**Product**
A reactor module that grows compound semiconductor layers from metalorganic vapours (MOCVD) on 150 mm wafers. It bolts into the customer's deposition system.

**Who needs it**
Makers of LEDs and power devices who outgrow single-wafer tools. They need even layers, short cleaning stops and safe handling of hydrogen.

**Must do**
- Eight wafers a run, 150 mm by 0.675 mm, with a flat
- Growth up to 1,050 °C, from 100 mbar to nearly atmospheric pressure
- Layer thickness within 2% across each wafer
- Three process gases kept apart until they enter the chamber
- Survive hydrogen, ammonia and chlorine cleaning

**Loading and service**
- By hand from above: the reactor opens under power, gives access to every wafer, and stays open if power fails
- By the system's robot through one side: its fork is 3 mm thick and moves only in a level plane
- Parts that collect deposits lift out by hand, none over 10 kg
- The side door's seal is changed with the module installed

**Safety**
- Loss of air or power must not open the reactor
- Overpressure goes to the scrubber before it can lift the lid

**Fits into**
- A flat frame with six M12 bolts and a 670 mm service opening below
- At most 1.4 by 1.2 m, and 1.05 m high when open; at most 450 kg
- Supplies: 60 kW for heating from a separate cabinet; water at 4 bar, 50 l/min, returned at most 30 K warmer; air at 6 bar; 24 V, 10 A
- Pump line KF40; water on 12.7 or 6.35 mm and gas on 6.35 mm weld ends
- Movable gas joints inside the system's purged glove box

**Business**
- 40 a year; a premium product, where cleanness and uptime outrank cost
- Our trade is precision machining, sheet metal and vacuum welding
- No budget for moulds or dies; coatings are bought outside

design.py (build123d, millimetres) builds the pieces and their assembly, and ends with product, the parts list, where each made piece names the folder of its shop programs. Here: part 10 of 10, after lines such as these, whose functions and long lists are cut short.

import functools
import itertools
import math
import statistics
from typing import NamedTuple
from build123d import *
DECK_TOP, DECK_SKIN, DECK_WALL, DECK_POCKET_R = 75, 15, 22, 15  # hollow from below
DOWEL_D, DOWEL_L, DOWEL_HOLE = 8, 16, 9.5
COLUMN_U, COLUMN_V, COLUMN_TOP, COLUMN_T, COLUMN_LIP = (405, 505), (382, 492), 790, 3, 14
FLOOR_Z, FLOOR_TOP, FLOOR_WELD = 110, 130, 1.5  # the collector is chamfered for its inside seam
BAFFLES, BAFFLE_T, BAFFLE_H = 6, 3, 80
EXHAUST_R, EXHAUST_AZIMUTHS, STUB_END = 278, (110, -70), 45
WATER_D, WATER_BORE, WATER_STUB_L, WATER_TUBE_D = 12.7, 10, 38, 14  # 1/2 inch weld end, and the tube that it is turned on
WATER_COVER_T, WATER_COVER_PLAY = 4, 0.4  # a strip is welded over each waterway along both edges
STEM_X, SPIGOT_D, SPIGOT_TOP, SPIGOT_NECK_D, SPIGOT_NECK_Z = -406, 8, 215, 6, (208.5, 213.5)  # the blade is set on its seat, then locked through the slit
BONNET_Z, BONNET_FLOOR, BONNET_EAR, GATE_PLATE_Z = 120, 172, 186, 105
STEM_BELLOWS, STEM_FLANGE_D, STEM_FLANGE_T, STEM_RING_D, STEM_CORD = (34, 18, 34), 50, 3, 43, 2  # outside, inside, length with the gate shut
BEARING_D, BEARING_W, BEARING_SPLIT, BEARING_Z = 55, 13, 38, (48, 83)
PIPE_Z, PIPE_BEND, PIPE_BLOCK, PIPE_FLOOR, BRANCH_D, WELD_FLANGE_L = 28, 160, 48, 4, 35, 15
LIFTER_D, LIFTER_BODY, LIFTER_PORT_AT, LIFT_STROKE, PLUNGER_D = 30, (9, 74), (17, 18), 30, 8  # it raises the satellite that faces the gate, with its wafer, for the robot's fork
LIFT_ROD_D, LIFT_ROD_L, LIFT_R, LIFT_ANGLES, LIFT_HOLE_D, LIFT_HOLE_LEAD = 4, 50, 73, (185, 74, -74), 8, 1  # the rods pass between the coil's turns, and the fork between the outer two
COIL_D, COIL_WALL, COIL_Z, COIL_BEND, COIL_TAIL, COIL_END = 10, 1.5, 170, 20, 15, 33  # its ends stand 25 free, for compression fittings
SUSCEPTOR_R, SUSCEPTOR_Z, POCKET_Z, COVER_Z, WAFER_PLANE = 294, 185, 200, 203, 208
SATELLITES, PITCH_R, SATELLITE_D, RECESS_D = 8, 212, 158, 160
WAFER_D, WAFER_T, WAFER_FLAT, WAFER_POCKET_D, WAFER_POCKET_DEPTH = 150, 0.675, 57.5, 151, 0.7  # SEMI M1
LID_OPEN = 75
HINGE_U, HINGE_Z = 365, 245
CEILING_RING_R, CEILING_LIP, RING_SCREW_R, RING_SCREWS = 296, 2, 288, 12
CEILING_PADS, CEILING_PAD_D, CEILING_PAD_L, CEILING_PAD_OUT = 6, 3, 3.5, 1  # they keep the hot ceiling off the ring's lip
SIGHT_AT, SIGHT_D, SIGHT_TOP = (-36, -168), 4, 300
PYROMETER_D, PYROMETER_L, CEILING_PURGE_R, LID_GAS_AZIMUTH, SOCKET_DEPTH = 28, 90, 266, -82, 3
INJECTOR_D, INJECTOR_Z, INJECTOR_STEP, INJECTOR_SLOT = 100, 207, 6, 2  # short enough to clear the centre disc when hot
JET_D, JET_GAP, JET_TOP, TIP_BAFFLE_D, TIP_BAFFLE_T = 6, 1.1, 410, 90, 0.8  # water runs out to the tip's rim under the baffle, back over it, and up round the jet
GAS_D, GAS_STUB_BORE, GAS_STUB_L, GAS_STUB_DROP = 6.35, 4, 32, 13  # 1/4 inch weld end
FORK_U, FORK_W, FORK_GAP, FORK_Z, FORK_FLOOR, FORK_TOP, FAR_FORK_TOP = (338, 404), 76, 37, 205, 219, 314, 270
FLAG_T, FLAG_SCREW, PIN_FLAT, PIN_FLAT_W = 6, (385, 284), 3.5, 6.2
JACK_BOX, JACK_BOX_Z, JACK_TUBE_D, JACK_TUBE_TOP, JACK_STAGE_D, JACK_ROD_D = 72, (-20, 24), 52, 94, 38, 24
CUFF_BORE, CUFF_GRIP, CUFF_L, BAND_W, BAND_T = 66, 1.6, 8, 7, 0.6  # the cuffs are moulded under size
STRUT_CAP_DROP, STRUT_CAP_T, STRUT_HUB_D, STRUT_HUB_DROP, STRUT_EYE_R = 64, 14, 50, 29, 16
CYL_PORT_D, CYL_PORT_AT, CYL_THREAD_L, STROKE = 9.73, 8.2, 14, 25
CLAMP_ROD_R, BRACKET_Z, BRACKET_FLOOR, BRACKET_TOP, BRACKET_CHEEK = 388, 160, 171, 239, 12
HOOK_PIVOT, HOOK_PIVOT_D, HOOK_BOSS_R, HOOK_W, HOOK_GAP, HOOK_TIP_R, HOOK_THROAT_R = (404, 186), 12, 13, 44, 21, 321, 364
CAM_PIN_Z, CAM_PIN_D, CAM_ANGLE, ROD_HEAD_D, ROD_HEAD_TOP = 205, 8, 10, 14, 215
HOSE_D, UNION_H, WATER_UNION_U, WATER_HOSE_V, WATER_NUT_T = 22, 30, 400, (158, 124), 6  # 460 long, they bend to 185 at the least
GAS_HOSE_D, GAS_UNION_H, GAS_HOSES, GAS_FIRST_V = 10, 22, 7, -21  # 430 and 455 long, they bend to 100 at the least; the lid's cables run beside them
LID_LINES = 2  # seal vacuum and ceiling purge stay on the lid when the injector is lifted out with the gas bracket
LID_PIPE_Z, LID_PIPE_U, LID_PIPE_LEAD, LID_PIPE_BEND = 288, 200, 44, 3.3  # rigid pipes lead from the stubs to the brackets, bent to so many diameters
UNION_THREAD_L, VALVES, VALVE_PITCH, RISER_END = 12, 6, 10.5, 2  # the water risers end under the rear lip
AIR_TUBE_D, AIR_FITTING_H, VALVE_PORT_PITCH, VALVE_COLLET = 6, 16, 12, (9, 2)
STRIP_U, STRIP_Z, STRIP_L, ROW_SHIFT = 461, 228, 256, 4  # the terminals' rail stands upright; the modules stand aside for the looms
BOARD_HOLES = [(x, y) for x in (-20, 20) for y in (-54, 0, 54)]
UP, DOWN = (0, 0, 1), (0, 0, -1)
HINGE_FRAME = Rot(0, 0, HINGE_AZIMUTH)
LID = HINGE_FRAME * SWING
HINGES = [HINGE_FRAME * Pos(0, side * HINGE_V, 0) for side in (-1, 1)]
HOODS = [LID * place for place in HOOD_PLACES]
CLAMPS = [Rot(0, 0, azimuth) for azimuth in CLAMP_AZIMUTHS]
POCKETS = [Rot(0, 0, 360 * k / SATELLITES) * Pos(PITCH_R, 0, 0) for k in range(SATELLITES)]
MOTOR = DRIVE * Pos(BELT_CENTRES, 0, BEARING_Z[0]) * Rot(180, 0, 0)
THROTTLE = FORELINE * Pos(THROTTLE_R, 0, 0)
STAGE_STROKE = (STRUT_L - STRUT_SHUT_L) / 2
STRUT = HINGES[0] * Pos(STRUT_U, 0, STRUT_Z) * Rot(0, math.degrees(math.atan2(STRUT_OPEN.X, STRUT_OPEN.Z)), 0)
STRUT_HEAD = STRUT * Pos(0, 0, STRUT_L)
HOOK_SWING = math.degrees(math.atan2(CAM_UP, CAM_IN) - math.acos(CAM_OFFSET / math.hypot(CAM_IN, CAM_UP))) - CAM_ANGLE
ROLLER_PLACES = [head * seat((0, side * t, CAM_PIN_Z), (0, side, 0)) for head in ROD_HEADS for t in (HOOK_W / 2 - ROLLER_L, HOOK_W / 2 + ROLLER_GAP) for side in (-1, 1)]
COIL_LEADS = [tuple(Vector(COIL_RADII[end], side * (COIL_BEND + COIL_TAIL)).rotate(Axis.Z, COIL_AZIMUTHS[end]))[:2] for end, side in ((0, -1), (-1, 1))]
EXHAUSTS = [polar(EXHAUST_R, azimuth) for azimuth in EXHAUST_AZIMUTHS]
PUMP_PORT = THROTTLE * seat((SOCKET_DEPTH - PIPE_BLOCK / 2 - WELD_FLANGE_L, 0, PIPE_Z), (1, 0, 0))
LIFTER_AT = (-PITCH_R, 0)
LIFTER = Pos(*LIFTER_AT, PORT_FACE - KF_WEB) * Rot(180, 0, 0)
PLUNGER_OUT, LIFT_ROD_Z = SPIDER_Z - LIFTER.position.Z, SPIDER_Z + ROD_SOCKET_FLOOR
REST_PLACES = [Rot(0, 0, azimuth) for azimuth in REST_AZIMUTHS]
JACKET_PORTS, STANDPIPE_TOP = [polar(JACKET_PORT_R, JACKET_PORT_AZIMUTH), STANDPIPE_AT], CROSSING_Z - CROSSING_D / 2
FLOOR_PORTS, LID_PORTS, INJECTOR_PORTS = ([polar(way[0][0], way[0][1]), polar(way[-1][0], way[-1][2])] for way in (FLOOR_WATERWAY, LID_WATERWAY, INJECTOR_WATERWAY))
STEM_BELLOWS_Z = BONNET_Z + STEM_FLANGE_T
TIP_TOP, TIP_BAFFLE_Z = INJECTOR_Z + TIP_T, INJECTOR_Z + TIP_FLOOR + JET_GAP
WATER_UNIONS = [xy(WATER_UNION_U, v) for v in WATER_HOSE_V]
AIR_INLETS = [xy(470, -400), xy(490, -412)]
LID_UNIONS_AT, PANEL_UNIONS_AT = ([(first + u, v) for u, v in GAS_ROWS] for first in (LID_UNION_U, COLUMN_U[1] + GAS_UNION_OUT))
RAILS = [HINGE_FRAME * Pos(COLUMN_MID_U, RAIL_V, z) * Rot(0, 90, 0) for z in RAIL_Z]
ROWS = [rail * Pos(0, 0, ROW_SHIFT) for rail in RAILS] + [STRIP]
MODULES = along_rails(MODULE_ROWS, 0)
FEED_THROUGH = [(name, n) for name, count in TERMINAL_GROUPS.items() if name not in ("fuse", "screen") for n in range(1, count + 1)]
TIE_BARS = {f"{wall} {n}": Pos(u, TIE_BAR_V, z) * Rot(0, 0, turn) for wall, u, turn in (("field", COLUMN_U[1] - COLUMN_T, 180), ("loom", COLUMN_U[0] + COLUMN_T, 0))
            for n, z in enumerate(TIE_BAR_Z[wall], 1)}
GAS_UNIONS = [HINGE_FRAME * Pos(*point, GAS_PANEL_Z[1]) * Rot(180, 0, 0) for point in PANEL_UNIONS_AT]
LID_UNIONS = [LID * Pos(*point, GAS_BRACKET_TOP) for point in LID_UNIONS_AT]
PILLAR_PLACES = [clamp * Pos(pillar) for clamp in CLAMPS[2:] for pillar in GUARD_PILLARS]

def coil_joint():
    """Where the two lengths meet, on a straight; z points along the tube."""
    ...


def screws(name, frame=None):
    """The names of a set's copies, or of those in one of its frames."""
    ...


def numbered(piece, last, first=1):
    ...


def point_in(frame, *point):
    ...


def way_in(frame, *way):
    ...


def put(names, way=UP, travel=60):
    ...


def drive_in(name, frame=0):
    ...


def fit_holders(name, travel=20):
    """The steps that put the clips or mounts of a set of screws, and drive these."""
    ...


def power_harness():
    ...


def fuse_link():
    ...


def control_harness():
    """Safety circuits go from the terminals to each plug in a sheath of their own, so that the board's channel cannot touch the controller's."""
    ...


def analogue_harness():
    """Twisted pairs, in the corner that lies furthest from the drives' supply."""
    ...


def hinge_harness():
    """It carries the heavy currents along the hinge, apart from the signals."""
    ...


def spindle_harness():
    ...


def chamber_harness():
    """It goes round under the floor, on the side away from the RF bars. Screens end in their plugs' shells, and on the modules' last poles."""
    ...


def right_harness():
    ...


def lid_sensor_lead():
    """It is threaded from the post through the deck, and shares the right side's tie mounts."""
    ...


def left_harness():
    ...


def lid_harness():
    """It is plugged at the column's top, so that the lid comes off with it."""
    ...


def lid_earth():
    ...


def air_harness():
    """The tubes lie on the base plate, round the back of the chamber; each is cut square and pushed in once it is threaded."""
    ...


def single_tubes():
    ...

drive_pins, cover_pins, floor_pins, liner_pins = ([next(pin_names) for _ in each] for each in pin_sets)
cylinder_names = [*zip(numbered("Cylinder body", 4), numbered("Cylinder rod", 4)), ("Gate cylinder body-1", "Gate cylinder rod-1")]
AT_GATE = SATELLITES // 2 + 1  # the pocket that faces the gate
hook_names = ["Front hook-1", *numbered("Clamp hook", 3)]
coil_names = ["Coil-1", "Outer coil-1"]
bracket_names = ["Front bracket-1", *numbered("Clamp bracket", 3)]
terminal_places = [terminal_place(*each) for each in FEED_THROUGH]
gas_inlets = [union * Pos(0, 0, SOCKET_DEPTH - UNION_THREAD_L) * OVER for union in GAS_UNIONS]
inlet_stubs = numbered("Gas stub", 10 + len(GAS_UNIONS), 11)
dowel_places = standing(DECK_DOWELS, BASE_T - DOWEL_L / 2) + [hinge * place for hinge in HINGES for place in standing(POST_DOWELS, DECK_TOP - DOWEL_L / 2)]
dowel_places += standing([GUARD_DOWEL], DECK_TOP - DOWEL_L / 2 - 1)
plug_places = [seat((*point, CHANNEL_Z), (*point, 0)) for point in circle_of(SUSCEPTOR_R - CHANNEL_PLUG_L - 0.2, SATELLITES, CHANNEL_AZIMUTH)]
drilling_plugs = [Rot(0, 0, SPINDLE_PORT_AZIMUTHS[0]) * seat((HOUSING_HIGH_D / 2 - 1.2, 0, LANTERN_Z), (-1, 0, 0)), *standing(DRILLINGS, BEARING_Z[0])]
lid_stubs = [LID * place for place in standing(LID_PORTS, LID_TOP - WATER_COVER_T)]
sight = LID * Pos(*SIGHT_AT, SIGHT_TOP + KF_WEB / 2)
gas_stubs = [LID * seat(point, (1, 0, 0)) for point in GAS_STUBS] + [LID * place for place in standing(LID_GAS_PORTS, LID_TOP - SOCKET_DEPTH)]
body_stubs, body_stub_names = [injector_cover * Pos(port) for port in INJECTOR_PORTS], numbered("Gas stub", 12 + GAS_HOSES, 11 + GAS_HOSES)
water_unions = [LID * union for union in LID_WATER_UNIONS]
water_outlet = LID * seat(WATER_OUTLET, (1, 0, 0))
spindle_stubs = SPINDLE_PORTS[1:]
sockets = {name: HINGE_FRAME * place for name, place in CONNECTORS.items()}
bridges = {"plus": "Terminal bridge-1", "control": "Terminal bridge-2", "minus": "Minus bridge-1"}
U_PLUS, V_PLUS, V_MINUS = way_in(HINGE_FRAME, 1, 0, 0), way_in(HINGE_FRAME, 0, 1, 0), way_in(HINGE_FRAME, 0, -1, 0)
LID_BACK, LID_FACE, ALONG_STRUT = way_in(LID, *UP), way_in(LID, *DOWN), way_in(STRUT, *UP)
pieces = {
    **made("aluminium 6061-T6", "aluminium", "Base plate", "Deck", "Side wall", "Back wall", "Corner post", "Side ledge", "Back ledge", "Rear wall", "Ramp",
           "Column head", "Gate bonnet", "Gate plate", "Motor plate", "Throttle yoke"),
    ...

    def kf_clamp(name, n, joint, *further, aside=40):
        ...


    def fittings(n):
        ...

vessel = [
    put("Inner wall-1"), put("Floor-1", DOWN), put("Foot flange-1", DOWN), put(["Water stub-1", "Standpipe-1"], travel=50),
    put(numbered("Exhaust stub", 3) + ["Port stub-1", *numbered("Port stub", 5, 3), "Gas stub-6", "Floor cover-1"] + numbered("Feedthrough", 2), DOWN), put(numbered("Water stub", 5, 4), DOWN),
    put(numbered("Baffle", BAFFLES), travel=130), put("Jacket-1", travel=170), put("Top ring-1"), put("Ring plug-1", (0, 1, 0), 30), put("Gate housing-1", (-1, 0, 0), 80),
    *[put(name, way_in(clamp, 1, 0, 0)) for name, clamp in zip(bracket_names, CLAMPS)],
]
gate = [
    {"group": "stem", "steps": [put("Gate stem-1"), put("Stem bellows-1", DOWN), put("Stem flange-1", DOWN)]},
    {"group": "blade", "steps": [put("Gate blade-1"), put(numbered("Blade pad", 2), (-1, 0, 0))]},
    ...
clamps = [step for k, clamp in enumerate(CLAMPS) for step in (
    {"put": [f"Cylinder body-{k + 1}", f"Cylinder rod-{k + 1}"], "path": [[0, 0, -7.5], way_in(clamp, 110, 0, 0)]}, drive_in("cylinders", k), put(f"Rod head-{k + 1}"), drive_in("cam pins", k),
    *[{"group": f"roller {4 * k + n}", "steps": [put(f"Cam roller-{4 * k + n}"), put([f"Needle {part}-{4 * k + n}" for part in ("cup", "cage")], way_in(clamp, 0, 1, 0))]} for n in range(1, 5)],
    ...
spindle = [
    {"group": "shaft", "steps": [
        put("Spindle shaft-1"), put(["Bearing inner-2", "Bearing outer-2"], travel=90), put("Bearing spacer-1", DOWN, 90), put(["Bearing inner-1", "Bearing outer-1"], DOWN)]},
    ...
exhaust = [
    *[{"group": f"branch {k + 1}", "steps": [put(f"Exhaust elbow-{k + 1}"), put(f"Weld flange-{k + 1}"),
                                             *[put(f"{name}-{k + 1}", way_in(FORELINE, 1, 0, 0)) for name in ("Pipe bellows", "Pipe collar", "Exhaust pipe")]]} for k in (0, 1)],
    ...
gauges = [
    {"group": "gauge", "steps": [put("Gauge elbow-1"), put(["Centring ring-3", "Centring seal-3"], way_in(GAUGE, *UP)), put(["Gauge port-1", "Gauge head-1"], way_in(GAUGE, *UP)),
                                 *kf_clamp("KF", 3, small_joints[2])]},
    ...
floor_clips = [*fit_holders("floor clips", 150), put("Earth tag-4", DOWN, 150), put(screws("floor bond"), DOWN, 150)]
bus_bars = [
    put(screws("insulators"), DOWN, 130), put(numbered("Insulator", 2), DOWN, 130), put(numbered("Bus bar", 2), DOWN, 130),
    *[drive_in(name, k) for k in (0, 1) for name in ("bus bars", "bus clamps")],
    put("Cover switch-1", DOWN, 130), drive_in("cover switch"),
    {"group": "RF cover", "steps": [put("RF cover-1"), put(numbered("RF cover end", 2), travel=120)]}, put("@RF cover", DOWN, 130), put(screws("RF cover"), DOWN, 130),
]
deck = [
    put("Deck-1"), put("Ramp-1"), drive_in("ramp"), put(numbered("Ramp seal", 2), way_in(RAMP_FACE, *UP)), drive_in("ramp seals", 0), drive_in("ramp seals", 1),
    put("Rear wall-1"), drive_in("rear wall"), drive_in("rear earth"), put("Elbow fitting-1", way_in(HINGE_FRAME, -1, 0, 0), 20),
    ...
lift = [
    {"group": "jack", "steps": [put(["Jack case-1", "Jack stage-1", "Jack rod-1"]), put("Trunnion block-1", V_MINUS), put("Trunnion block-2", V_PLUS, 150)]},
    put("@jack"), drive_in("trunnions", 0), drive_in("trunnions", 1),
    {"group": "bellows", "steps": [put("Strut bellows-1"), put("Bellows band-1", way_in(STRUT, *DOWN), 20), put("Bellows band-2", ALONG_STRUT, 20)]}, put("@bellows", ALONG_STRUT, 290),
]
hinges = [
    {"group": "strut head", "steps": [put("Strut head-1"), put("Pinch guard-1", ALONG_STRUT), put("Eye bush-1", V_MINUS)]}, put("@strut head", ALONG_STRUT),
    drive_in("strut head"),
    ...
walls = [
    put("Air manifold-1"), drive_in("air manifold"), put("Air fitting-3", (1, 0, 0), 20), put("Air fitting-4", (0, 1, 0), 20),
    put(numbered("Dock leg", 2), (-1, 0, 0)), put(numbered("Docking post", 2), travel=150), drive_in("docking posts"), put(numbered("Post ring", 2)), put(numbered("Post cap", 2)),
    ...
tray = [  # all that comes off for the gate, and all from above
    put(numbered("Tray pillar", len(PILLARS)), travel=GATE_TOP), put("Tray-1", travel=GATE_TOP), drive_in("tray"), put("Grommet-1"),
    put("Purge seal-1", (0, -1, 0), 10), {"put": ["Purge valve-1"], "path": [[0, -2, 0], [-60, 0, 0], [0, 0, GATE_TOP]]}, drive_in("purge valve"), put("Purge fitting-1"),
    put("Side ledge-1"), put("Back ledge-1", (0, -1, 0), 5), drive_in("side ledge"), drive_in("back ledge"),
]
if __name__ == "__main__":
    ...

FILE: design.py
    process_kit = [
        {"group": "spider", "steps": [put("Lift spider-1"), put(numbered("Rod socket", 3)), put(numbered("Lift rod", 3))]},
        put("Lift rod-4", travel=130), put("@spider", travel=120), drive_in("spider"),
        put(floor_pins, travel=120), put(numbered("Exhaust shoe", 2) + numbered("Coil rest", len(REST_PLACES)), travel=120),
        {"group": "coil", "steps": [put("Coil-1"), *[{"put": [name], "path": [way_in(coil_joint(), 0, 0, 12), [0, 0, -170]]} for name in ("Coil sleeve-1", "Outer coil-1")]]},
        put("@coil", travel=220), *bus_bars,
        put(numbered("Collector", 2), travel=120), put(liner_pins + drive_pins), put("Coil cover-1", travel=70),
        {"group": "susceptor", "steps": [put("Susceptor-1"), *[put(f"Channel plug-{n}", way_in(plug, *UP), 20) for n, plug in enumerate(plug_places, 1)],
                                         put(cover_pins + numbered("Feed orifice", SATELLITES) + numbered("Satellite pivot", SATELLITES))]},
        put("@susceptor"), put(["Star cover-1", "Centre disc-1"] + numbered("Rim cover", SATELLITES)), put(numbered("Satellite", SATELLITES)),
        {"group": "liner", "steps": [put("Wall liner-1"), put("Liner strap-1"), drive_in("liner strap")]}, put("@liner", travel=90), put("Rim gasket-1", travel=20),
    ]
    lid = [
        {"group": "jet", "steps": [put("Tip baffle-1"), put("Water jet-1", LID_BACK)]},
        {"group": "tip cover", "steps": [put("Tip cover-1"), put("Tip stem-1", LID_BACK)]},
        {"group": "tip", "steps": [put("Injector tip-1"), put("@jet", LID_BACK), put("@tip cover", LID_BACK, 210)]},
        {"group": "injector", "steps": [
            put("Injector body-1"), put("Injector cover-1", LID_BACK), put(body_stub_names, LID_BACK), put(numbered("Spacer pin", 3), LID_FACE),
            *[put(names, LID_FACE, 210) for k, name in enumerate(("Upper nozzle-1", "Lower nozzle-1", "@tip")) for names in (numbered("Slot spacer", 3 * k + 3, 3 * k + 1), name)],
            put("Water head-1", LID_BACK), put(numbered("Gas stub", 3) + ["Gas stub-8"], way_in(LID, 1, 0, 0))]},
        {"group": "gas bracket", "steps": [put("Gas bracket-1"), put(numbered("Gas union", 2 * GAS_HOSES - LID_LINES, GAS_HOSES + 1), LID_BACK),
                                           put(numbered("Lid union", LID_LINES), LID_FACE), put(numbered("Union nut", GAS_HOSES + LID_LINES, GAS_HOSES + 1), LID_BACK),
                                           put(numbered("Union nut", 2 * GAS_HOSES, GAS_HOSES + LID_LINES + 1), LID_FACE), *fit_holders("lid clip"), put("Nut M5-6", V_PLUS, 10)]},
        {"group": "ceiling ring", "steps": [put("Ceiling ring-1"), put(numbered("Ceiling pad", CEILING_PADS), LID_BACK)]},
        {"group": "hood", "steps": [put("Hood seat-1"), put("Front hood-1", way_in(HOODS[0], 1, 0, 0))]},
        {"group": "near arm", "steps": [put("Lift arm-1"), put("Arm gusset-1", V_PLUS)]},
        {"group": "far arm", "steps": [put("Hinge arm-1"), put("Hinge lug-1", way_in(LID, 1, 0, 0))]},
        {"group": "lid", "steps": [
            put("Lid-1"), put("Water cover-1", LID_BACK), put(["Water stub-2", "Water stub-3", "Port stub-2", "Gas stub-4", "Gas stub-5"], LID_BACK),
            put("Carrier-1", LID_BACK), drive_in("carrier"), *fit_holders("carrier ties"),
            put(["Centring ring-1", "Centring seal-1"], LID_BACK), put("Pyrometer-1", LID_BACK), *kf_clamp("KF", 1, sight),
            put("Flange seal-2", LID_BACK), put("@injector", LID_BACK, 90), drive_in("injector"), put([f"Cut-out {part}-1" for part in ("body", "cap", "bracket", "tabs")], LID_BACK), drive_in("cut-out"),
            put("Lid pad-1", LID_FACE), drive_in("lid pad"), put("@near arm", LID_FACE), drive_in("lift arm"), put("@far arm", LID_BACK), drive_in("hinge arm"),
            put(["Hinge bush-1", "Hinge bush-3"], V_MINUS, 20), put(["Hinge bush-2", "Hinge bush-4"], V_PLUS, 20),
            put(["Side rim-1", "Front rim-1"], LID_BACK), drive_in("side rim"), drive_in("front rim"),
            put("@hood", LID_BACK), drive_in("hoods"), put("Far hood-1", LID_BACK), drive_in("hoods", 1), put("Sensor vane-1", LID_BACK), drive_in("vane"),
            put("Angled earth tag-1", LID_BACK), drive_in("lid bond"),
            put("Water bracket-1", LID_BACK), drive_in("water bracket"), put(numbered("Water union", 4, 3), way_in(LID, 1, 0, 0)), put(numbered("Water nut", 2), way_in(LID, -1, 0, 0)),
            put(numbered("Bracket leg", 2), LID_BACK), put("@gas bracket", LID_BACK), drive_in("gas bracket"),
            put("Index pin-1", LID_FACE), put("Ceiling-1", LID_FACE), put("@ceiling ring", LID_FACE), put(numbered("Disc spring", RING_SCREWS), LID_FACE), drive_in("ceiling ring"),
            put(["Inner lid seal-1", "Outer lid seal-1"], LID_FACE)]},
        put("@lid", travel=120),
        {"group": "hinge pin", "steps": [put("Pin flag-1"), put("Hinge pin-1", V_PLUS)]}, put("@hinge pin", V_MINUS, FORK_W + 2), put("Flag bush-1", V_MINUS), drive_in("flag"),
        put("Hinge pin-2", V_PLUS, FORK_W + FLAG_T + 2), drive_in("far pin"),
        put("Clevis pin-1", V_MINUS), put("Clip-1", way_in(LID, -1, 0, 0), 25),
    ]
    guards = [
        {"group": "front guard", "steps": [put("Guard foot-1"), put("Front guard-1"), put("Guard roof-1")]},
        {"put": ["@front guard"], "path": [[0, 0, DOWEL_L / 2 - 0.5], way_in(CLAMPS[0], 100, 0, 0)]}, drive_in("guard foot"),
        put(numbered("Guard pillar", len(PILLAR_PLACES))), put(["Back guard-1", "Left guard-1"], travel=260), drive_in("guards", 0), drive_in("guards", 1),
    ]
    sensor_post = [{"group": "sensor post", "steps": [put("Sensor post-1"), *fit_holders("sensor post ties"), put("Lid sensor-1")]}, put("@sensor post", travel=170), drive_in("sensor post")]
    column = [
        *[{"group": wall, "steps": [put(copy), *[put([f"{piece}-{n}" for n, name in enumerate(TIE_BARS, 1) if name.startswith(wall)], way, 20) for piece in ("Tie bar", "Tie comb")]]}
          for wall, copy, way in (("loom", "Column-1", U_PLUS), ("field", "Column side-1", way_in(HINGE_FRAME, -1, 0, 0)))],
        {"group": "column", "steps": [put("@loom"), put(numbered("Standoff", len(BOARD_HOLES)), V_PLUS), put("@field", U_PLUS), put("Column foot-1", DOWN),
                                      put("Earth tag-2", U_PLUS), drive_in("column bond"), *fit_holders("column ties"),
                                      *[{"put": [name], "path": [way_in(HINGE_FRAME, -40, 0, 0), way_in(HINGE_FRAME, 0, -90, 0)]} for name in ("Earth tag-3", "Nut M5-5")],
                                      put("Earth tag-1", travel=COLUMN_TOP), drive_in("earth"),
                                      {"put": numbered("Rail", len(RAILS)), "path": [way_in(HINGE_FRAME, 0, -10, 0), [0, 0, COLUMN_TOP]]},
                                      {"put": ["Wiring duct-1"], "path": [way_in(HINGE_FRAME, 12, 0, 0), way_in(HINGE_FRAME, 0, -120, 0)]}, put("Terminal rail-1", V_MINUS, 120),
                                      put(screws("rail") + screws("terminal rail") + screws("trunking"), V_MINUS, 120)]},
        put("@column"), drive_in("column"), {"put": ["Column grommet-1"], "path": [[0, 0, 25], way_in(HINGE_FRAME, 0, -90, 0)]},
        *[put([f"Terminal-{n}", f"Terminal bar-{n}"], V_MINUS, 110) for n in range(1, len(terminal_places) + 1)], put(["Fuse terminal-1", "Earth terminal-1"], V_MINUS, 110),
        put(numbered("Terminal bridge", 2) + ["Minus bridge-1"], V_MINUS), put(numbered("End stop", 2 * len(ROWS))[-2:], V_MINUS, 110),
        {"put": numbered("End stop", 2 * len(RAILS))[1::2], "path": [way_in(HINGE_FRAME, *move) for move in ((0, -60, 0), (-12, 0, 0), (0, -50, 0))]},
        put([f"{name}-1" for name in sockets] + ["Host socket-1"], U_PLUS), put(numbered("Locking post", 2), U_PLUS),
        *[{"put": [name], "path": [way_in(HINGE_FRAME, -40, 0, 0), way_in(HINGE_FRAME, 0, -90, 0)]} for name in numbered("Panel nut", len(sockets))],
        *[{"put": [f"{name}-1"], "path": [way_in(HINGE_FRAME, *move) for move in ((0, -20, 0), (-ROW_SHIFT, 0, 0), (0, -90, 0))]} for name in list(MODULES)[::-1]],
        {"put": numbered("End stop", 2 * len(RAILS))[::2], "path": [way_in(HINGE_FRAME, *move) for move in ((0, -10, 0), (0, 0, 62), (15, 0, 0), (0, -100, 0))]},
        {"put": ["Interlock board-1"], "path": [way_in(HINGE_FRAME, 0, -10, 0), [0, 0, 180]]}, put(screws("board"), V_MINUS, 120),
        put("Column head-1"), drive_in("column head"),
    ]
    covers = [  # they shut column and deck once the wiring is tested
        put("Rear lip-1", DOWN), drive_in("rear lip"),
        {"put": ["Wiring duct cover-1"], "path": [way_in(HINGE_FRAME, *move) for move in ((0, -8, 0), (25, 0, 0), (0, -40, 0))]},
        {"group": "column cover", "steps": [put("Column cover-1"), put("Pilot lamp-1", V_MINUS), put(f"Panel nut-{len(sockets) + 1}", V_PLUS)]},
        put("@column cover", V_MINUS, 35), put(["Drive cover-1", "Board cover-1"], V_MINUS), put("Board window-1", V_MINUS),
        *[{"put": screws(name), "path": [way_in(HINGE_FRAME, 0, -30, 0), [0, 0, COLUMN_TOP]]} for name in ("drive cover", "column cover", "board cover")],
    ]
    gas_panel = [
        *[{"group": f"inlet {n}", "steps": [put(f"Gas union-{n}"), put(stub)]} for n, stub in enumerate(inlet_stubs, 1)],
        put("Gas panel-1", U_PLUS), drive_in("gas panel"), *[put(f"@inlet {n}", DOWN) for n in range(1, GAS_HOSES + 1)], put(numbered("Union nut", GAS_HOSES)),
        *fit_holders("panel clip"), put("Nut M5-7", U_PLUS, 10),
    ]

    lid_copies = [name for step in lid if "steps" in step and "pin" not in step["group"] for each in step["steps"] for name in each["put"] if name[0] != "@"]

    def hose(d, finish, *ends):
        return {"d": d, "finish": finish, "through": [list(end) for end in ends]}

    def mouth(place, height=AIR_FITTING_H, sense=1, body="frame"):
        """The end of a fitting, where a line leaves it (1) or comes to it (-1)."""
        return body, point_in(place, 0, 0, height), way_in(place, 0, 0, sense)

    def lid_pipe(d, *corners):
        """A tube that is bent to lie on the lid, and orbital welded at both ends."""
        points = [Vector(corner) for corner in corners]
        ways = [(end - start).normalized() for start, end in zip(points, points[1:])]
        bends = [(corner + way * sense * LID_PIPE_BEND * d * math.tan(math.radians(before.get_angle(after)) / 2), way)
                 for corner, before, after in zip(points[1:], ways, ways[1:]) for way, sense in ((before, -1), (after, 1))]
        return hose(d, "stainless", *[("lid", list(point), list(way)) for point, way in ((points[0], ways[0]), *bends, (points[-1], ways[-1]))])

    def out_of(stub, length=GAS_STUB_L, lead=LID_PIPE_LEAD):
        return point_in(stub, 0, 0, length), point_in(stub, 0, 0, length + lead)

    # seal vacuum, ceiling purge, the injector's water out, its three gases, its water in
    lid_sources = [*map(out_of, (gas_stubs[4], gas_stubs[3], body_stubs[1], *gas_stubs[2::-1])), out_of(LID, JET_TOP)]
    lid_pipes = [
        *[lid_pipe(GAS_D, *source, *[point_in(LID, u, v, LID_PIPE_Z) for u in (LID_PIPE_U, row)], point_in(union, 0, 0, SOCKET_DEPTH - UNION_THREAD_L))
          for source, (row, v), union in zip(lid_sources, LID_UNIONS_AT, LID_UNIONS)],
        lid_pipe(GAS_D, *out_of(water_outlet, lead=GAS_STUB_L + 9), *out_of(body_stubs[0], lead=UNION_THREAD_L)[::-1]),
        *[lid_pipe(WATER_D, *out_of(stub, WATER_STUB_L, GAS_STUB_L), *out_of(union, SOCKET_DEPTH - DECK_SKIN, -WATER_STUB_L)[::-1]) for stub, union in zip(lid_stubs, water_unions)],
    ]

    harnesses = [power_harness(), fuse_link(), control_harness(), analogue_harness(), hinge_harness(), spindle_harness(), right_harness(), lid_sensor_lead(), left_harness(),
                 air_harness(), *single_tubes(), chamber_harness(), lid_harness(), lid_earth()]

    product = {
        "name": "Planetary MOCVD reactor, 8 x 150 mm",
        "yearly": 40,
        "part_of": "MOCVD system",
        "stands": False,
        "mounted": ["Base plate-1"],
        "pieces": pieces,
        "bodies": {
            "frame": ["Base plate-1"],
            "lid": lid_copies + ["Clevis pin-1", "Clip-1"],
            "jack": ["Jack case-1", "Strut bellows-1", "Bellows band-1"],
            "jack stage": ["Jack stage-1"],
            "jack rod": ["Jack rod-1", "Strut head-1", "Pinch guard-1", "Eye bush-1", "Bellows band-2", *screws("strut head")],
            "susceptor": ["Spindle shaft-1", *numbered("Bearing inner", 2), "Spindle pulley-1", *screws("spindle pulley"), "Spindle hub-1", "Support plate-1",
                          *screws("hub"), *screws("levelling"), *screws("support"), "Susceptor-1", *numbered("Feed orifice", SATELLITES),
                          *numbered("Satellite pivot", SATELLITES), *numbered("Channel plug", SATELLITES), *drive_pins, *cover_pins, "Star cover-1", *numbered("Rim cover", SATELLITES), "Centre disc-1"],
            "rotor": ["Motor shaft-1", "Motor pulley-1", *screws("motor pulley")],
            **{f"satellite {n}": [f"Satellite-{n}", f"Wafer-{n}"] for n in range(1, SATELLITES + 1)},
            "lifter": ["Lifter plunger-1", "Lift spider-1", *numbered("Rod socket", 3), *numbered("Lift rod", 3), *screws("spider")],
            **{f"hook {k + 1}": [name] for k, name in enumerate(hook_names)},
            **{f"clamp rod {n}": [f"Cylinder rod-{n}", f"Rod head-{n}", f"Cam pin-{n}", *screws("cam pins", n - 1),
                                  *[name for piece, count in (("Cam clip", 2), ("Washer M8", 2), ("Cam roller", 4), ("Needle cup", 4), ("Needle cage", 4))
                                    for name in numbered(piece, count * n)[-count:]]]
               for n in range(1, 5)},  # the rollers turn on their pin
            "gate": ["Gate cylinder rod-1", "Gate stem-1", "Gate blade-1", "Gate seal-1", *numbered("Blade pad", 2), *screws("gate blade")],
            "throttle": ["Throttle shaft-1", "Throttle flap-1", "Throttle motor shaft-1", *numbered("Throttle seal", 2), *screws("flap"), *screws("flap shaft")],
        },
        "joins": [
            *[[a, b, "weld"] for a, b in [  # TIG
                ("Arm gusset-1", "Lift arm-1"), ("Front hood-1", "Hood seat-1"),
                ("Inner wall-1", "Foot flange-1"), ("Floor-1", "Inner wall-1"), ("Top ring-1", "Inner wall-1"), ("Jacket-1", "Foot flange-1"), ("Jacket-1", "Top ring-1"),
                ("Water stub-1", "Foot flange-1"), ("Standpipe-1", "Foot flange-1"), ("Gate housing-1", "Top ring-1"), ("Ring plug-1", "Top ring-1"),
                *[(name, "Lift spider-1") for name in numbered("Rod socket", 3)],
                *[(name, "Floor-1") for name in numbered("Exhaust stub", 3) + ["Port stub-1", *numbered("Port stub", 5, 3), "Gas stub-6", "Floor cover-1"] + numbered("Feedthrough", 2)],
                ("Water stub-4", "Floor cover-1"), ("Water stub-5", "Floor cover-1"), ("Gas stub-4", "Lid-1"), ("Gas stub-5", "Lid-1"),
                *[(name, "Spindle housing-1") for name in ("Gas stub-7", "Gas stub-9", "Gas stub-10", *numbered("Drilling plug", len(drilling_plugs)), "Water sleeve-1")],
                *zip(numbered("Weld flange", 2), numbered("Exhaust elbow", 2)),
                *[(name, "RF cover-1") for name in numbered("RF cover end", 2)],
                *[(name, "Throttle body-1") for name in numbered("Exhaust pipe", 2) + ["Weld flange-3"]],
                *[(name, "Inner wall-1") for name in numbered("Baffle", BAFFLES)], *[(name, "Jacket-1") for name in bracket_names],
                ("Water cover-1", "Lid-1"), ("Port stub-2", "Lid-1"), ("Water stub-2", "Water cover-1"), ("Water stub-3", "Water cover-1"),
                ("Upper nozzle-1", "Injector body-1"), ("Lower nozzle-1", "Upper nozzle-1"), ("Tip stem-1", "Lower nozzle-1"),
                ("Tip stem-1", "Tip cover-1"), ("Tip cover-1", "Injector tip-1"), *[(name, "Water head-1") for name in ("Tip stem-1", "Water jet-1", "Gas stub-8")],
                *zip(numbered("Gas stub", 3), ("Lower nozzle-1", "Upper nozzle-1", "Injector body-1")),
                ("Tip baffle-1", "Water jet-1"), ("Injector cover-1", "Injector body-1"), *[(name, "Injector cover-1") for name in body_stub_names],
                ("Column-1", "Column side-1"), ("Column-1", "Column foot-1"), ("Column side-1", "Column foot-1"),
                *[(f"Tie bar-{n}", other) for n, name in enumerate(TIE_BARS, 1) for other in ("Column-1" if name.startswith("loom") else "Column side-1", f"Tie comb-{n}")],
                ("Pinch guard-1", "Strut head-1"), ("Hinge pin-1", "Pin flag-1"), ("Hinge lug-1", "Hinge arm-1"),
                ("Guard roof-1", "Front guard-1"), ("Guard foot-1", "Front guard-1"),
                *zip(inlet_stubs, numbered("Gas union", len(GAS_UNIONS))), *zip(numbered("Water riser", 2), numbered("Water union", 2))]],
            ["Stem bellows-1", "Stem flange-1", "weld"],  # by laser; its other end is welded to the stem's collar
            *[[f"{a}-{n}", f"{b}-{n}", "weld"] for n in (1, 2) for a, b in (("Pipe bellows", "Exhaust elbow"), ("Pipe bellows", "Pipe collar"), ("Pipe collar", "Exhaust pipe"))],  # by laser
            *[[a, b, "press"] for a, b in [  # pivots are a tight fit, and locked by their set screws; switch and grommets hold by their ribs
                *[(name, "Spindle shaft-1") for name in numbered("Bearing inner", 2)], *zip(numbered("Post cap", 2), numbered("Docking post", 2)),
                *zip(numbered("Hinge bush", 4), ["Lift arm-1"] * 2 + ["Hinge lug-1"] * 2), *zip(numbered("Hook pivot", 4), bracket_names),
                *[(name, "Injector body-1") for name in numbered("Spacer pin", 3)], ("Index pin-1", "Lid-1"), ("Rocker switch-1", "Deck-1"), ("Eye bush-1", "Strut head-1"),
                ("Throttle bush-1", "Throttle body-1"), *[(name, "Gate blade-1") for name in numbered("Blade pad", 2)],
                *zip(numbered("Needle cup", len(ROLLER_PLACES)), numbered("Cam roller", len(ROLLER_PLACES))),
                *[(bridges[group], f"Terminal bar-{n}") for n, (group, _) in enumerate(FEED_THROUGH, 1) if group in bridges],
                *[(name, "Deck-1") for name in numbered("Dowel", len(dowel_places)) + numbered("Clamp grommet", len(CLAMPS)) + ["Lead grommet-1", "Sensor grommet-1", "Duct grommet-1", "Column grommet-1"]],
                *[(name, "Column-1") for name in numbered("Standoff", len(BOARD_HOLES))]]],
            *[[a, b, "rests"] for a, b in [
                *[(name, half) for name in ("Wall liner-1", "Coil cover-1") for half in numbered("Collector", 2)], *zip(liner_pins, ("Collector-1", "Collector-1", "Collector-2")),
                *[(name, "Support plate-1") for name in ["Susceptor-1"] + drive_pins], ("Rim gasket-1", "Top ring-1"),
                *[(name, "Floor-1") for name in numbered("Coil rest", len(REST_PLACES)) + numbered("Collector", 2) + numbered("Exhaust shoe", 2) + floor_pins],
                *zip(numbered("Wafer", SATELLITES), numbered("Satellite", SATELLITES)),
                *[(name, "Susceptor-1") for name in ["Star cover-1", "Centre disc-1"] + numbered("Rim cover", SATELLITES) + cover_pins]]],
            *[[*pair, "glue"] for pair in zip(numbered("Lift rod", 4), numbered("Rod socket", 3) + ["Floor-1"])],  # ceramic cement
            *[[name, "Ceiling ring-1", "glue"] for name in numbered("Ceiling pad", CEILING_PADS)],  # likewise
            *[[name, "Susceptor-1", "glue"] for name in numbered("Channel plug", SATELLITES) + numbered("Feed orifice", SATELLITES) + numbered("Satellite pivot", SATELLITES)],  # graphite cement
            *[[f"{size} clamp {half}-{n}", name, "clamp"] for half in ("back", "front") for size, n, *flanges in [
                ("KF", 1, "Port stub-2", "Pyrometer-1"), ("KF", 2, "Port stub-1", "Gauge elbow-1"), ("KF", 3, "Gauge elbow-1", "Gauge port-1"), ("KF", 4, "Port stub-3", "Light pipe-1"),
                ("KF", 5, "Port stub-4", "Lifter case-1"), ("KF", 6, "Port stub-5", "Pressure switch-1"),
                *[("Exhaust", n, f"Exhaust stub-{n}", mate) for n, mate in enumerate([*numbered("Weld flange", 2), "Relief valve-1"], 1)]] for name in flanges],
            *[[*pair, "clamp"] for pair in zip(numbered("Bus bar", 2), coil_names)], ["Bellows band-1", "Strut bellows-1", "crimp"],  # the upper band likewise
            *[["Coil sleeve-1", name, "braze"] for name in coil_names],  # silver-copper eutectic
            *[[*pair, "crimp"] for pair in zip(numbered("Feedthrough", 2), coil_names)],  # compression fittings, which come undone
            *[[name, "Lid-1", "snap"] for name in ("Inner lid seal-1", "Outer lid seal-1")],  # pushed into their dovetails
            *[[f"End stop-{2 * k + n}", rail, "snap"] for k, rail in enumerate([*numbered("Rail", len(RAILS)), "Terminal rail-1"]) for n in (1, 2)],
            *[[name, "Terminal rail-1", "snap"] for name in numbered("Terminal", len(terminal_places)) + ["Fuse terminal-1", "Earth terminal-1"]],
            *[[f"{name}-1", f"Rail-{rail + 1}", "snap"] for name, (rail, _, _) in MODULES.items()],
            ["Board window-1", "Board cover-1", "glue"],  # acrylic tape
            ["Gate seal-1", "Gate blade-1", "glue"],  # bonded in its groove
            ["Wall seal-1", "Back wall-1", "glue"], ["Lid sensor-1", "Sensor post-1", "glue"], ["Edge grommet-1", "Valve box-1", "glue"],
            ["Grommet-1", "Tray-1", "snap"], ["Wiring duct cover-1", "Wiring duct-1", "snap"],
        ],
        "joints": [  # jack lean and hooks have no range of their own: their loops lead them through about 20 degrees
            {"name": "lid", "type": "hinge", "on": "frame", "moves": "lid", "at": point_in(HINGES[0], HINGE_U, 0, HINGE_Z), "axis": V_PLUS, "range": [-LID_OPEN, 0]},
            {"name": "jack lean", "type": "hinge", "on": "frame", "moves": "jack", "at": point_in(STRUT, 0, 0, 0), "axis": V_PLUS},
            {"name": "jack stage", "type": "slide", "on": "jack", "moves": "jack stage", "at": point_in(STRUT, 0, 0, JACK_TUBE_TOP), "axis": ALONG_STRUT, "range": [-STAGE_STROKE, 0]},
            {"name": "jack rod", "type": "slide", "on": "jack stage", "moves": "jack rod", "at": point_in(STRUT, 0, 0, JACK_TUBE_TOP + STAGE_STROKE), "axis": ALONG_STRUT,
             "range": [-STAGE_STROKE, 0]},
            {"name": "susceptor", "type": "hinge", "on": "frame", "moves": "susceptor", "at": [0, 0, BEARING_Z[1]], "axis": UP},
            {"name": "motor", "type": "hinge", "on": "frame", "moves": "rotor", "at": point_in(MOTOR, 0, 0, 0), "axis": UP},
            *[{"name": f"satellite {k + 1}", "type": "hinge", "on": "susceptor", "moves": f"satellite {k + 1}", "at": point_in(pocket, 0, 0, POCKET_Z), "axis": UP,
               "lifts_off": True, "holds_by": "load"} for k, pocket in enumerate(POCKETS) if k + 1 != AT_GATE],  # they turn afloat on 0.25 of gas
            {"name": f"satellite {AT_GATE}", "type": "turn-slide", "on": "susceptor", "moves": f"satellite {AT_GATE}", "at": [*LIFTER_AT, POCKET_Z], "axis": UP,
             "range": [0, LIFT_ROD_Z + LIFT_ROD_L + LIFT_STROKE - POCKET_Z], "lifts_off": True, "holds_by": "load"},  # each rises so when it faces the gate
            *[{"name": f"clamp {k + 1}", "type": "slide", "on": "frame", "moves": f"clamp rod {k + 1}", "at": point_in(clamp, CLAMP_ROD_R, 0, BRACKET_Z), "axis": UP,
               "range": [0, STROKE], "after": {"lid": -LID_OPEN}} for k, clamp in enumerate(CLAMPS)],
            *[{"name": f"hook {k + 1}", "type": "hinge", "on": "frame", "moves": f"hook {k + 1}", "at": point_in(clamp, HOOK_PIVOT[0], 0, HOOK_PIVOT[1]),
               "axis": way_in(clamp, 0, 1, 0)} for k, clamp in enumerate(CLAMPS)],
            {"name": "gate", "type": "slide", "on": "frame", "moves": "gate", "at": [STEM_X, 0, GATE_PLATE_Z], "axis": UP, "range": [-STROKE, 0]},
            {"name": "lifter", "type": "slide", "on": "frame", "moves": "lifter", "at": point_in(LIFTER, 0, 0, LIFTER_BODY[0]), "axis": UP, "range": [0, LIFT_STROKE]},
            {"name": "throttle", "type": "hinge", "on": "frame", "moves": "throttle", "at": point_in(THROTTLE, 0, 0, PIPE_Z), "axis": UP, "range": [0, 90]},
        ],
        "stops": [{"joint": "lid", "at": -LID_OPEN, "between": ["Lid-1", "Top ring-1"]}],
        "followers": [{"joint": f"satellite {AT_GATE}.slide", "between": [f"Satellite-{AT_GATE}", "Lift rod-1"], "toward": -1}],
        "loops": [
            {"between": ["jack rod", "lid"], "at": point_in(STRUT_HEAD, 0, 0, 0), "axis": V_PLUS},
            *[{"type": "slot", "between": [f"hook {k + 1}", f"clamp rod {k + 1}"], "at": point_in(clamp, CLAMP_ROD_R, 0, CAM_PIN_Z), "axis": way_in(clamp, 0, 1, 0),
               "along": way_in(clamp * Rot(0, CAM_ANGLE + HOOK_SWING, 0), *UP)} for k, clamp in enumerate(CLAMPS)],
        ],
        "couples": [
            {"follows": "motor", "drive": "susceptor", "between": ["Motor pulley-1", "Spindle pulley-1"], "belt": "Belt-1"},
            {"follows": "jack stage", "drive": "jack rod", "ratio": 1, "between": ["Jack stage-1", "Jack rod-1"], "unit": True},
        ],
        "springs": [  # both only fold, and press with next to no force
            {"copy": "Strut bellows-1", "from": ["jack", point_in(STRUT, 0, 0, JACK_BOX_Z[1])], "to": ["jack rod", point_in(STRUT_HEAD, 0, 0, CUFF_L - STRUT_CAP_DROP)]},
            {"copy": "Stem bellows-1", "from": ["frame", [STEM_X, 0, STEM_BELLOWS_Z]], "to": ["gate", [STEM_X, 0, STEM_BELLOWS_Z + STEM_BELLOWS[2]]]},
        ],
        # Supplies, all from the system's cabinets, which stand apart:
        # 24 V DC, 10 A: connector, breaker, rocker switch, the plus terminals, each load, the minus terminals, connector;
        #   the host socket brings the stop circuit and the commands, and takes the releases; the analogue socket carries five pairs of 4 to 20 mA
        #   jack drive, 6.3 A: the jack's motor and end switches, the lid switch (open); it limits the closing pull to 0.4 kN
        #   stepper drive, 2.8 A: the spindle's motor, the home sensor; it never runs with the jack, so all loads take 9 A at most
        #   pressure controller, 1.5 A: the gauge and the throttle's motor
        #   a 2 A fuse guards the thin wires of all the rest, 1.2 A: valves, lamp, pyrometer, light pipe (its limit contact is the heater's second cut-out), and
        #   interlock board, 0.4 A: the system's stop buttons hold K1; lid, four clamps, gate, water flow, seal vacuum and cut-out in series hold K3
        #   safety controller and its further outputs, 0.25 A: the pressure switch, the spindle's encoder, the reed switches, the RF cover's switch.
        #   It checks K1 against the stop buttons' second contacts and K3 against the sensors, and stays off until it is reset. With no stop pressed, an output each releases
        #     the jack: hold-to-run pressed outside the glove box, clamps open, spindle at rest, chamber purged, cool and at room pressure
        #     the spindle: lifter down, and either lid shut, or hold-to-run pressed and the jack at rest
        #     the purge valve and the coils that shut clamps and gate; without them the check valves keep both shut
        #     the coils that open the clamps: RF and gas off, chamber purged, cool and within 10 mbar of the room, spindle at rest
        #     the coil that opens the gate: RF and gas off, chamber purged and under 600 C, spindle at rest, transfer chamber docked and at the same pressure
        #     the coil that raises the lifter: RF off, gate open, spindle at rest within 0.2 degrees of a pocket
        #     RF and gas: K3, lifter down, the light pipe's limit, the RF cover's switch, and less than 50 mbar over the room
        # earth: from the connector to the column's foot, and from a bolt in the column's side to the lid and to the chamber's floor
        # RF, 60 kW, 560 A, 550 V: at the two bus bars, through a duct that is bolted to their cover; its cooling water at the coil's two ends, by two insulating hoses that are packed with the module
        # water, 4 bar: lid (25 l/min) through the two risers and unions in the deck, injector (3 l/min) at two weld ends on the gas panel, jacket, floor and spindle at their stubs; air, 6 bar
        # exhaust: from the throttle's KF40 flange to the system's filter, pump and scrubber; from the relief valve's (0.1 bar; the lid lifts at 0.23) straight to the scrubber
        # gas, ceiling purge and seal vacuum: at five weld ends on the gas panel, inside the system's purged and monitored glove box
        # the gate's purge nitrogen: at a weld end in the deck
        "cables": [  # water and gas only
            *[hose(HOSE_D, finish, mouth(on_lid, UNION_H, body="lid"), mouth(Pos(*on_deck, DECK_TOP), UNION_H, -1))
              for finish, on_lid, on_deck in zip(("#8c1414 rubber", "black rubber"), water_unions, WATER_UNIONS)],
            *[hose(GAS_HOSE_D, "stainless", mouth(on_lid, GAS_UNION_H, body="lid"), mouth(on_panel, GAS_UNION_H, -1)) for on_lid, on_panel in zip(LID_UNIONS, GAS_UNIONS)],
            *lid_pipes,
        ],
        "harnesses": [harness.made_up() for harness in harnesses],
        "drives": [
            {"joint": "lid", "by": ["Jack case-1", "Jack rod-1"], "rated": 450, "peak": 540, "speed": 3, "brake": True},  # 5 kN on 90 (open) to 152 mm (shut); its worm is the brake
            {"joint": "susceptor", "by": ["Motor case-1", "Motor shaft-1"], "rated": 2.4, "peak": 3.4, "speed": 360, "brake": False},  # 0.85 N m running, 3 to 1
            *[{"joint": f"clamp {k + 1}", "by": list(cylinder_names[k]), "rated": 415, "peak": 483, "speed": 50, "brake": False} for k in range(4)],  # at 6 bar
            {"joint": "gate", "by": list(cylinder_names[4]), "rated": 1057, "peak": 1178, "speed": 50, "brake": False},
            {"joint": "lifter", "by": ["Lifter case-1", "Lifter plunger-1"], "rated": 30, "peak": 80, "speed": 10, "brake": False},  # back by its spring
            {"joint": "throttle", "by": ["Throttle motor case-1", "Throttle motor shaft-1"], "rated": 0.13, "peak": 0.26, "speed": 180, "brake": False},
        ],
        "tools": [{"on": "Susceptor-1", "at": point_in(POCKETS[SATELLITES // 2], 0, 0, WAFER_PLANE), "payload_kg": 0.75}],  # eight sapphire wafers
        "order": [
            put("Base plate-1"), *fit_holders("base ties"), *lift, {"group": "deck", "steps": deck}, {"put": ["@deck"], "path": [[0, 0, DOWEL_L], way_in(STRUT, 0, 0, 320)]}, drive_in("deck"),
            {"group": "chamber", "steps": vessel + floor_clips + clamps + spindle + gauges + exhaust}, put("@chamber", travel=80), drive_in("chamber"),
            *[step for n in range(1, 5) for step in fittings(n)], put(numbered("Clamp grommet", len(CLAMPS)) + ["Sensor grommet-1"], travel=30),
            *hinges, *column, *sensor_post, *walls, *gate, *guards, *process_kit, *tray, *covers, *lid, *gas_panel, {"put": numbered("Wafer", SATELLITES), "path": [[0, 0, 150], [-700, 0, 0]]},
        ],
        "show": [
            {"move": {"susceptor": 360, **{f"satellite {n}" + ".turn" * (n == AT_GATE): 540 for n in range(1, SATELLITES + 1)}}, "seconds": 2},
            {"move": {"lid": -LID_OPEN}, "seconds": 1.5},
            {"move": {f"clamp {n}": STROKE for n in range(1, 5)}, "seconds": 0.5},
            {"move": {"throttle": 90}, "seconds": 0.3},
            {"move": {"gate": -STROKE, "throttle": 0}, "seconds": 0.5},
            {"move": {"lifter": LIFT_STROKE}, "seconds": 0.5},
            {"move": {"lifter": 0}, "seconds": 0.5},
            {"move": {"gate": 0}, "seconds": 0.5},
            {"move": {f"clamp {n}": 0 for n in range(1, 5)}, "seconds": 0.5},
            {"move": {"lid": 0}, "seconds": 1.5},
        ],

        "spec": {
            "grams": 400000,
            # Layers grow at 10 rpm, where 2 standard litres of gas a minute drive each satellite with 80 uN m; pivot and film take 50 at 40 rpm. Above 16 rpm of the susceptor the pivots hold them still.
            "wafer": WAFER_D, "mbar": 100, "range_c": [600, 1200], "rpm": 60, "watts": 60000, "volts": 24, "bar": 4,
            "vacuum": ["Inner wall-1", "Top ring-1", "Floor-1", "Lid-1", "Gate housing-1"],
            "wetted": ["Susceptor-1", "Ceiling-1", "Wall liner-1", "Collector-1", "Injector body-1", "Exhaust shoe-1", "Liner strap-1", *screws("liner strap"),
                       "Satellite-1", "Injector tip-1", "Star cover-1", "Rim cover-1", "Channel plug-1", cover_pins[0], "Centre disc-1", "Ceiling ring-1"],
            "meets": ["H2", "NH3", "Cl2"],
            "flows": [
                *[{"of": "water", "bar": 4, "in": [*a, z + 3], "out": [*b, z + 3], "bore": 6}
                  for (a, b), z in ((JACKET_PORTS, STUB_END), (FLOOR_PORTS, FLOOR_Z + WATER_COVER_T - WATER_STUB_L), (COIL_LEADS, COIL_END))],
                {"of": "water", "bar": 4, "in": point_in(lid_stubs[0], 0, 0, WATER_STUB_L - 3), "out": point_in(lid_stubs[1], 0, 0, WATER_STUB_L - 3), "bore": 6},
                {"of": "water", "bar": 4, "in": point_in(LID, 0, 0, JET_TOP - 3), "out": point_in(water_outlet, 0, 0, GAS_STUB_L - 3), "bore": 1},
                *[{"of": "water", "bar": 4, "in": point_in(a, 0, 0, GAS_STUB_L - 3), "out": point_in(b, 0, 0, GAS_STUB_L - 3), "bore": 2.5} for a, b in (spindle_stubs, body_stubs)],
                {"of": "hydrogen", "bar": 1, "in": [*EXHAUSTS[0], FLOOR_TOP - 3], "out": point_in(PUMP_PORT, 0, 0, 5), "open": {"throttle": 90}, "bore": 10},
                *[{"of": "hydrogen", "bar": 1, "in": point_in(stub, 0, 0, GAS_STUB_L - 3),
                   "out": point_in(LID, INJECTOR_D / 2 - 3, 0, TIP_TOP + INJECTOR_SLOT / 2 + k * INJECTOR_STEP), "bore": 1.5} for k, stub in enumerate(gas_stubs[:3])],
            ],
            "mates": [*[[name, "weld end 6.35", point_in(stub, 0, 0, GAS_STUB_L), way_in(stub, *UP)] for name, stub in (("Gas stub-9", spindle_stubs[0]), (inlet_stubs[2], gas_inlets[2]))],
                      ["Weld flange-3", "KF40 flange", point_in(PUMP_PORT, 0, 0, 0), way_in(PUMP_PORT, *DOWN)],
                      ["Satellite-1", "wafer pocket 150"], ["Exhaust stub-1", "KF40 flange"], ["Exhaust stub-2", "KF40 flange"], ["Port stub-1", "KF16 flange"],
                      ["Port stub-2", "KF16 flange", point_in(LID, *SIGHT_AT, SIGHT_TOP), LID_BACK], ["Water stub-1", "weld end 12.7"], ["Standpipe-1", "weld end 12.7"],
                      ["Water stub-4", "weld end 12.7"], ["Water stub-5", "weld end 12.7"], ["Gas stub-6", "weld end 6.35"],
                      ["Water riser-1", "weld end 12.7"], ["Port stub-3", "KF16 flange"], ["Port stub-4", "KF16 flange"],
                      ["Nitrogen inlet-1", "weld end 6.35", [*AIR_INLETS[1], DECK_TOP + GAS_STUB_L], list(UP)]],
        },
    }
